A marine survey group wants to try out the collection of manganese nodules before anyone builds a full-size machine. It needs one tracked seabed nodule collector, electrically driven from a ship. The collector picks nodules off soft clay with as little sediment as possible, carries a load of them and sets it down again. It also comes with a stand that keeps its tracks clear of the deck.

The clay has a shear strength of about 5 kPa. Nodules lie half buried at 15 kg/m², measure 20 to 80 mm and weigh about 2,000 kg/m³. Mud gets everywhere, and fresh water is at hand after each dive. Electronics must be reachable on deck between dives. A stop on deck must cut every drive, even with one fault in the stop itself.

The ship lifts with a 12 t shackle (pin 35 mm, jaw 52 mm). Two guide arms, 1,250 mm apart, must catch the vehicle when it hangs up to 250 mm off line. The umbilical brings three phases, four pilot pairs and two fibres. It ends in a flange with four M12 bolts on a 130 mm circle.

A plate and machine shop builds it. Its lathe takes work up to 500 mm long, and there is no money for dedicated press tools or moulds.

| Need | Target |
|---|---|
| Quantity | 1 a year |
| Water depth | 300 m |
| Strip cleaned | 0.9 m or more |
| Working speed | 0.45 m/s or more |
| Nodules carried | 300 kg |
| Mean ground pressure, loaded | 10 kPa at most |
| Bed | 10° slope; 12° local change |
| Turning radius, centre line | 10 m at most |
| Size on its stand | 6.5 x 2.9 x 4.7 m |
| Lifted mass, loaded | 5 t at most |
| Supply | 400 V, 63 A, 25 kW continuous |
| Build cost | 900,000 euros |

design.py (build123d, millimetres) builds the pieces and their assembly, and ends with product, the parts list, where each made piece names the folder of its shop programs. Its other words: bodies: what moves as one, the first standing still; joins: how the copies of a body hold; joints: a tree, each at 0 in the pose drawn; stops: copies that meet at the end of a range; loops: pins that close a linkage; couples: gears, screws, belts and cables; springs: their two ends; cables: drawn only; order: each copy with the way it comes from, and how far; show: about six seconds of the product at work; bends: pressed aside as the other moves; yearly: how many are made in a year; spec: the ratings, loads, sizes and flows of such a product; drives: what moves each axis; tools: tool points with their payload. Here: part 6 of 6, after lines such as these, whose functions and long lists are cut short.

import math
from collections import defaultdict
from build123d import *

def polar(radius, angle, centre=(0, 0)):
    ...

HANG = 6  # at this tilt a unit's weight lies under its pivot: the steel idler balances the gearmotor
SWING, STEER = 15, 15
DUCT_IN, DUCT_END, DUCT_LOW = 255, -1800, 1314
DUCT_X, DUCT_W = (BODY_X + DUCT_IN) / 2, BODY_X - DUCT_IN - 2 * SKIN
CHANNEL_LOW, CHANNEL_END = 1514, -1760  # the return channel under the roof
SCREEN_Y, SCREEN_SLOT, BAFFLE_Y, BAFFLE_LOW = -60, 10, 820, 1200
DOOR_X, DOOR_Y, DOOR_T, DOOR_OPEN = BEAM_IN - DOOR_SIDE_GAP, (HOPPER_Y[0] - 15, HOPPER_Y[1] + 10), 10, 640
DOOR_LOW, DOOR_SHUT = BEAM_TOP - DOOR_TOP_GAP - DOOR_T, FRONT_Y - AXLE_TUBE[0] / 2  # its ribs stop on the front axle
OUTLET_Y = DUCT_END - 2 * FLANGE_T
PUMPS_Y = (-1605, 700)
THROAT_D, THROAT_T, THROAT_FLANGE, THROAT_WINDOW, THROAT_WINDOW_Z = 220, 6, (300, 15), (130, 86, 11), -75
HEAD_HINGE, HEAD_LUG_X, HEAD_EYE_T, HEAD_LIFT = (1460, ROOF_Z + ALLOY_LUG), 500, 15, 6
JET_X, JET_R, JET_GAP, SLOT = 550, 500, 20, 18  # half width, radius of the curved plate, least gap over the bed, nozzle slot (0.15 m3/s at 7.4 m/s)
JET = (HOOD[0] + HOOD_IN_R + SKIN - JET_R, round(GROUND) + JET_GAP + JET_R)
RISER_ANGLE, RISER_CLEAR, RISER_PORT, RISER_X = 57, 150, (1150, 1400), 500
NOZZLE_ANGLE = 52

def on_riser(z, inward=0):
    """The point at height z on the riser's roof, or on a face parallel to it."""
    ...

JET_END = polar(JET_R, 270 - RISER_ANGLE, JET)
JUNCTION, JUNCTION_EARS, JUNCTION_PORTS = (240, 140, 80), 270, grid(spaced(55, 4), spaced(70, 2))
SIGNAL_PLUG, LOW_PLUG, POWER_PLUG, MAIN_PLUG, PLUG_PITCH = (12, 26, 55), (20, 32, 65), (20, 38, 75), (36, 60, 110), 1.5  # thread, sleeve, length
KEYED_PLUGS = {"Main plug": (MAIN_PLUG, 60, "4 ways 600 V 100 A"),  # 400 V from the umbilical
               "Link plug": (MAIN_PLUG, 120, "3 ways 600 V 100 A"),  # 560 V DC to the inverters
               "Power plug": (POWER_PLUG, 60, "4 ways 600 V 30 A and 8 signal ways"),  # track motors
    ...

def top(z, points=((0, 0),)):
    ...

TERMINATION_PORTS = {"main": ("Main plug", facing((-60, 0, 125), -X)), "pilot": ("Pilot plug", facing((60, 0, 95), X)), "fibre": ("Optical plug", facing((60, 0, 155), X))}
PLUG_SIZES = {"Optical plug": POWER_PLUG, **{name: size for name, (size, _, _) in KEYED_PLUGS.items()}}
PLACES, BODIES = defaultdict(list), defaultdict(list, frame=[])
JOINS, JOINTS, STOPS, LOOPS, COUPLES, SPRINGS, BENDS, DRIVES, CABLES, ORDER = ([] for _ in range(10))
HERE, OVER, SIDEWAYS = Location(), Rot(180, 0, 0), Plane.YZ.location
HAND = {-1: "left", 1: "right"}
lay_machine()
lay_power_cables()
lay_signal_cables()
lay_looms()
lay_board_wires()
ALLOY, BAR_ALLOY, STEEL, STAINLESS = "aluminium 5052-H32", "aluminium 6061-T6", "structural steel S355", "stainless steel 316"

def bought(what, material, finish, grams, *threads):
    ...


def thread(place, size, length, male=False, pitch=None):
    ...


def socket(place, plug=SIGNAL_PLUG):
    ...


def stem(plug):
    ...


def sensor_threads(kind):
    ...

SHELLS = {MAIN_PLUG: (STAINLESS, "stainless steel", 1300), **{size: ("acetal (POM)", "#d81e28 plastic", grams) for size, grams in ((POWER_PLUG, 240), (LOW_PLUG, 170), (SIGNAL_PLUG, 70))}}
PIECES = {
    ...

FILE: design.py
    "Lamp": bought("subsea LED lamp 24 V 40 W", "aluminium 6061-T6", "aluminium", 900, *sensor_threads("Lamp")),
    "Turbidity probe": bought("subsea turbidity probe 24 V 2 W", "titanium grade 2", "#b8c2ca paint", 1900, *sensor_threads("Turbidity probe")),
    "Altimeter": bought("acoustic altimeter 24 V 4 W", "aluminium 6061-T6", "#b4bcc4 paint", 2800, *sensor_threads("Altimeter")),
    "Current profiler": bought("acoustic current profiler 24 V 10 W", "acetal (POM)", "#98a3a6 plastic", 5200, *sensor_threads("Current profiler")),
    "Beacon": bought("acoustic positioning beacon 24 V 5 W", "aluminium 6061-T6", "#6c7880 paint", 900, thread(HERE, 10, 12, True)),
    "Junction box": bought("oil-filled junction box with pressure diaphragm, 8 fused ways, 48 V", "aluminium 6061-T6", "#55585e paint", 4200, *[socket(p) for p in top(JUNCTION[2], JUNCTION_PORTS)]),
    "Termination": bought("umbilical termination with bend limiter, 3 x 400 V 63 A and earth, four pilot pairs and two fibres", STAINLESS, "#30343a plastic", 12000,
                          *[socket(port, PLUG_SIZES[name]) for name, port in TERMINATION_PORTS.values()]),
    "Signal plug": bought("keyed subsea connector, 8 ways 10 A, with O-ring and locking sleeve", "acetal (POM)", "#d81e28 plastic", 70, stem(SIGNAL_PLUG)),
    **{name: bought(f"keyed subsea connector, shell {size[1]}, key {key}, {ways}, with O-ring and locking sleeve", *SHELLS[size], stem(size)) for name, (size, key, ways) in KEYED_PLUGS.items()},
    "Optical plug": bought("keyed subsea optical connector, 2 fibres, with O-ring and locking sleeve", STAINLESS, "stainless steel", 420, stem(POWER_PLUG)),
    "Hose coupling": bought("oil hose coupling M12 x 1.5, with O-ring", STAINLESS, "stainless steel", 120, stem(SIGNAL_PLUG)),
    "Relief valve": bought("pressure relief valve 0.35 bar with vacuum test port, M12 x 1.5, with O-ring", STAINLESS, "stainless steel", 55, stem(SIGNAL_PLUG)),
    "Blanking plug": bought("blanking plug M12 x 1.5, with O-ring", STAINLESS, "stainless steel", 60, stem(SIGNAL_PLUG)),
    "Large blanking plug": bought("blanking plug M20 x 1.5, with O-ring", STAINLESS, "stainless steel", 220, stem(POWER_PLUG)),
    "Main blanking plug": bought("blanking plug M36 x 1.5, with O-ring", BAR_ALLOY, "aluminium", 370, stem(MAIN_PLUG)),
    "Fuse block": bought("fuse block 400 V: 3 x 63 A, 3 x 6 A for the 48 V supply, 3 x 4 A for the 24 V supply and the monitor", "PA6-GF30", "#d0d0cc plastic", 1100),
    "Contactor": bought("safety contactor pair 3 x 400 V 80 A in series, with mirror contacts, coils 24 V 4 W", "PA6-GF30", "#d0d0cc plastic", 2200),
    "Rectifier": bought("rectifier with precharge, 3 x 400 V to 560 V DC, 55 A, 85 A for a minute", "aluminium 6061-T6", "aluminium", 7500),
    "Insulation monitor": bought("insulation monitor 3 W with a 400 V to 24 V 1 A auxiliary supply and two trip contacts", "PC", "#d8c040 plastic", 900),
    "Pump inverter": bought("inverter 560 V DC to 3 x 400 V, 7.5 kW, 30 A peak, with safe torque off", "aluminium 6061-T6", "#34383e paint", 3200),
    "Track inverter": bought("servo inverter 560 V DC, 1.5 kW, 10 A peak, resolver input, with safe torque off", "aluminium 6061-T6", "#34383e paint", 1800),
    "24 V supply": bought("power supply 3 x 400 V to 24 V 25 A", "aluminium 6061-T6", "aluminium", 1600),
    "24 V fuse block": bought("fused distribution block 24 V 30 A: 10 A roof box, 7.5 A deck box, 3 A computer, 4 x 1 A, with through terminals for the data pairs", "PA6-GF30", "#d0d0cc plastic", 450),
    "48 V supply": bought("power supply 3 x 400 V to 48 V 30 A", "aluminium 6061-T6", "aluminium", 2400),
    "Actuator driver": bought("three-channel motor driver 48 V 10 A", "aluminium 6061-T6", "#34383e paint", 900),
    "Multiplexer": bought("fibre multiplexer 24 V 15 W", "aluminium 6061-T6", "#2c4f86 paint", 800),
    "Computer": bought("fanless vehicle computer 24 V 35 W", "aluminium 6061-T6", "#34383e paint", 1500),
    "Inertial unit": bought("inertial navigation unit 24 V 12 W", "aluminium 6061-T6", "#2c4f86 paint", 2600),
}
SPROCKETS = [drive["joint"] for drive in DRIVES if drive["joint"].endswith("sprocket")]

def pitched(front, rear):
    """Degrees nose up from level."""
    return {f"{end} {side} track": angle - HANG for end, angle in (("front", front), ("rear", rear)) for side in HAND.values()}


def driving(degrees):
    return {**dict.fromkeys(SPROCKETS, degrees), "rear pump": 4 * degrees, "front pump": 4 * degrees}


product = {
    "name": "Seabed nodule collector",
    "yearly": 1,
    "pieces": PIECES,
    "bodies": dict(BODIES),
    "joins": JOINS,
    "joints": JOINTS,
    "stops": STOPS,
    "loops": LOOPS,
    "couples": COUPLES,
    "springs": SPRINGS,
    "bends": BENDS,
    "drives": DRIVES,
    "tools": [{"on": "Door-1", "at": [0, sum(DOOR_Y) / 2, DOOR_LOW + DOOR_T], "payload_kg": 300}],  # a full hopper, an estimate, all put on its door
    # Supply: the umbilical brings isolated 3 x 400 V 63 A and earth by the main cable to the fuse block, four pilot pairs by the pilot cable to the power housing, and two fibres by the optical cable to the multiplexer.
    # Stop: the deck stop's two pilot pairs and the insulation monitor hold two force-guided relays on the safety board, each of which feeds one contactor and one channel of the inverters' safe torque off.
    #   The contactors cut the rectifier and the 48 V supply, and so all nine drives. The relays latch out, until the reset pair is closed and opened again while both contactors stand open; a reset that sticks starts nothing.
    #   An earth fault also trips the ship's breaker, by the fourth pair.
    # 560 V DC, 55 A and 85 A peak, from the rectifier (the drives take 43 A, 79 A at their peak): four track inverters (10 A peak; each cable has the motor's phases and its resolver) and two pump inverters (30 A peak).
    # 48 V, 30 A, from a supply fused at 6 A behind the contactors: the actuator driver, and through the two low junction boxes the steering, head and door actuators with their position sensors (10 A peak each).
    # 24 V, 25 A, from a supply fused at 4 A ahead of the contactors, which feeds no drive, to the 24 V fuse block (15.6 A in all). Its ways: roof box and head box 10 A (they take 7.7), deck box 7.5 A (4.8), computer 3 A,
    #   and 1 A each for multiplexer, inertial unit, the actuator driver's logic and the left low box. The junction boxes fuse each camera, lamp, probe, acoustic head, the beacon and the level sensor again.
    # Plugs: each service has its own shell or key, so that no lead mates with a port of another voltage, or with the other side of the contactors.
    # Head: its altimeter sounds the bed ahead, and the actuator sets the gap to it; what is steeper, the runners ride. The altimeter, the forward camera and both lamps reach the roof box through the head's junction box.
    # Earth: the fourth core of each power cable goes to the stud in each housing's cap and to each motor's case; the termination earths the frames through their bolts.
    # Leaks: each housing's probe has a lead of four cores, for 24 V and its contact. The computer reads the control housing's, and the drive housing's through an inverter's input and the bus; it raises the alarm and stops the drives.
    #   The power housing's probe is fed by the insulation monitor and lies in series with its trip, so that it opens both contactors.
    # Oil: the compensator keeps the two low junction boxes 0.5 bar over the sea; motors and actuators have bladders of their own.
    "cables": CABLES,
    "order": ORDER,
    "show": [{"move": {"head": HEAD_LIFT, **pitched(0, 0), **driving(180)}, "seconds": 1.5, "steady": True},
             {"move": {"head": 0, "steer": STEER, **driving(360)}, "seconds": 1.5, "steady": True},
             {"move": {"steer": -STEER / 2, **pitched(-8, 8), **driving(540)}, "seconds": 1.5, "steady": True},
             {"move": {"steer": 0, "door": DOOR_OPEN, **pitched(0, 0), **driving(720)}, "seconds": 1.5, "steady": True}],
    "spec": {"grams": 4050000, "volts": 400, "watts": 25000, "ip": 68,  # 3,800 kg for the vehicle, and an estimate of 250 kg for its stand
             "flows": [{"of": "water", "bar": 0.3, "in": [THROAT_D / 3, PUMPS_Y[1], CHANNEL_LOW + 100], "out": [0, *polar(JET_R + SLOT / 2, 4 - NOZZLE_ANGLE, JET)], "bore": SLOT - 2},
                       {"of": "water", "bar": 0.02, "in": [0, *on_riser(JET_END[1] + 100, RISER_CLEAR / 2)], "out": [DUCT_X, OUTLET_Y - 100, DUCT_LOW + 100], "bore": SCREEN_SLOT - 2}]},
}
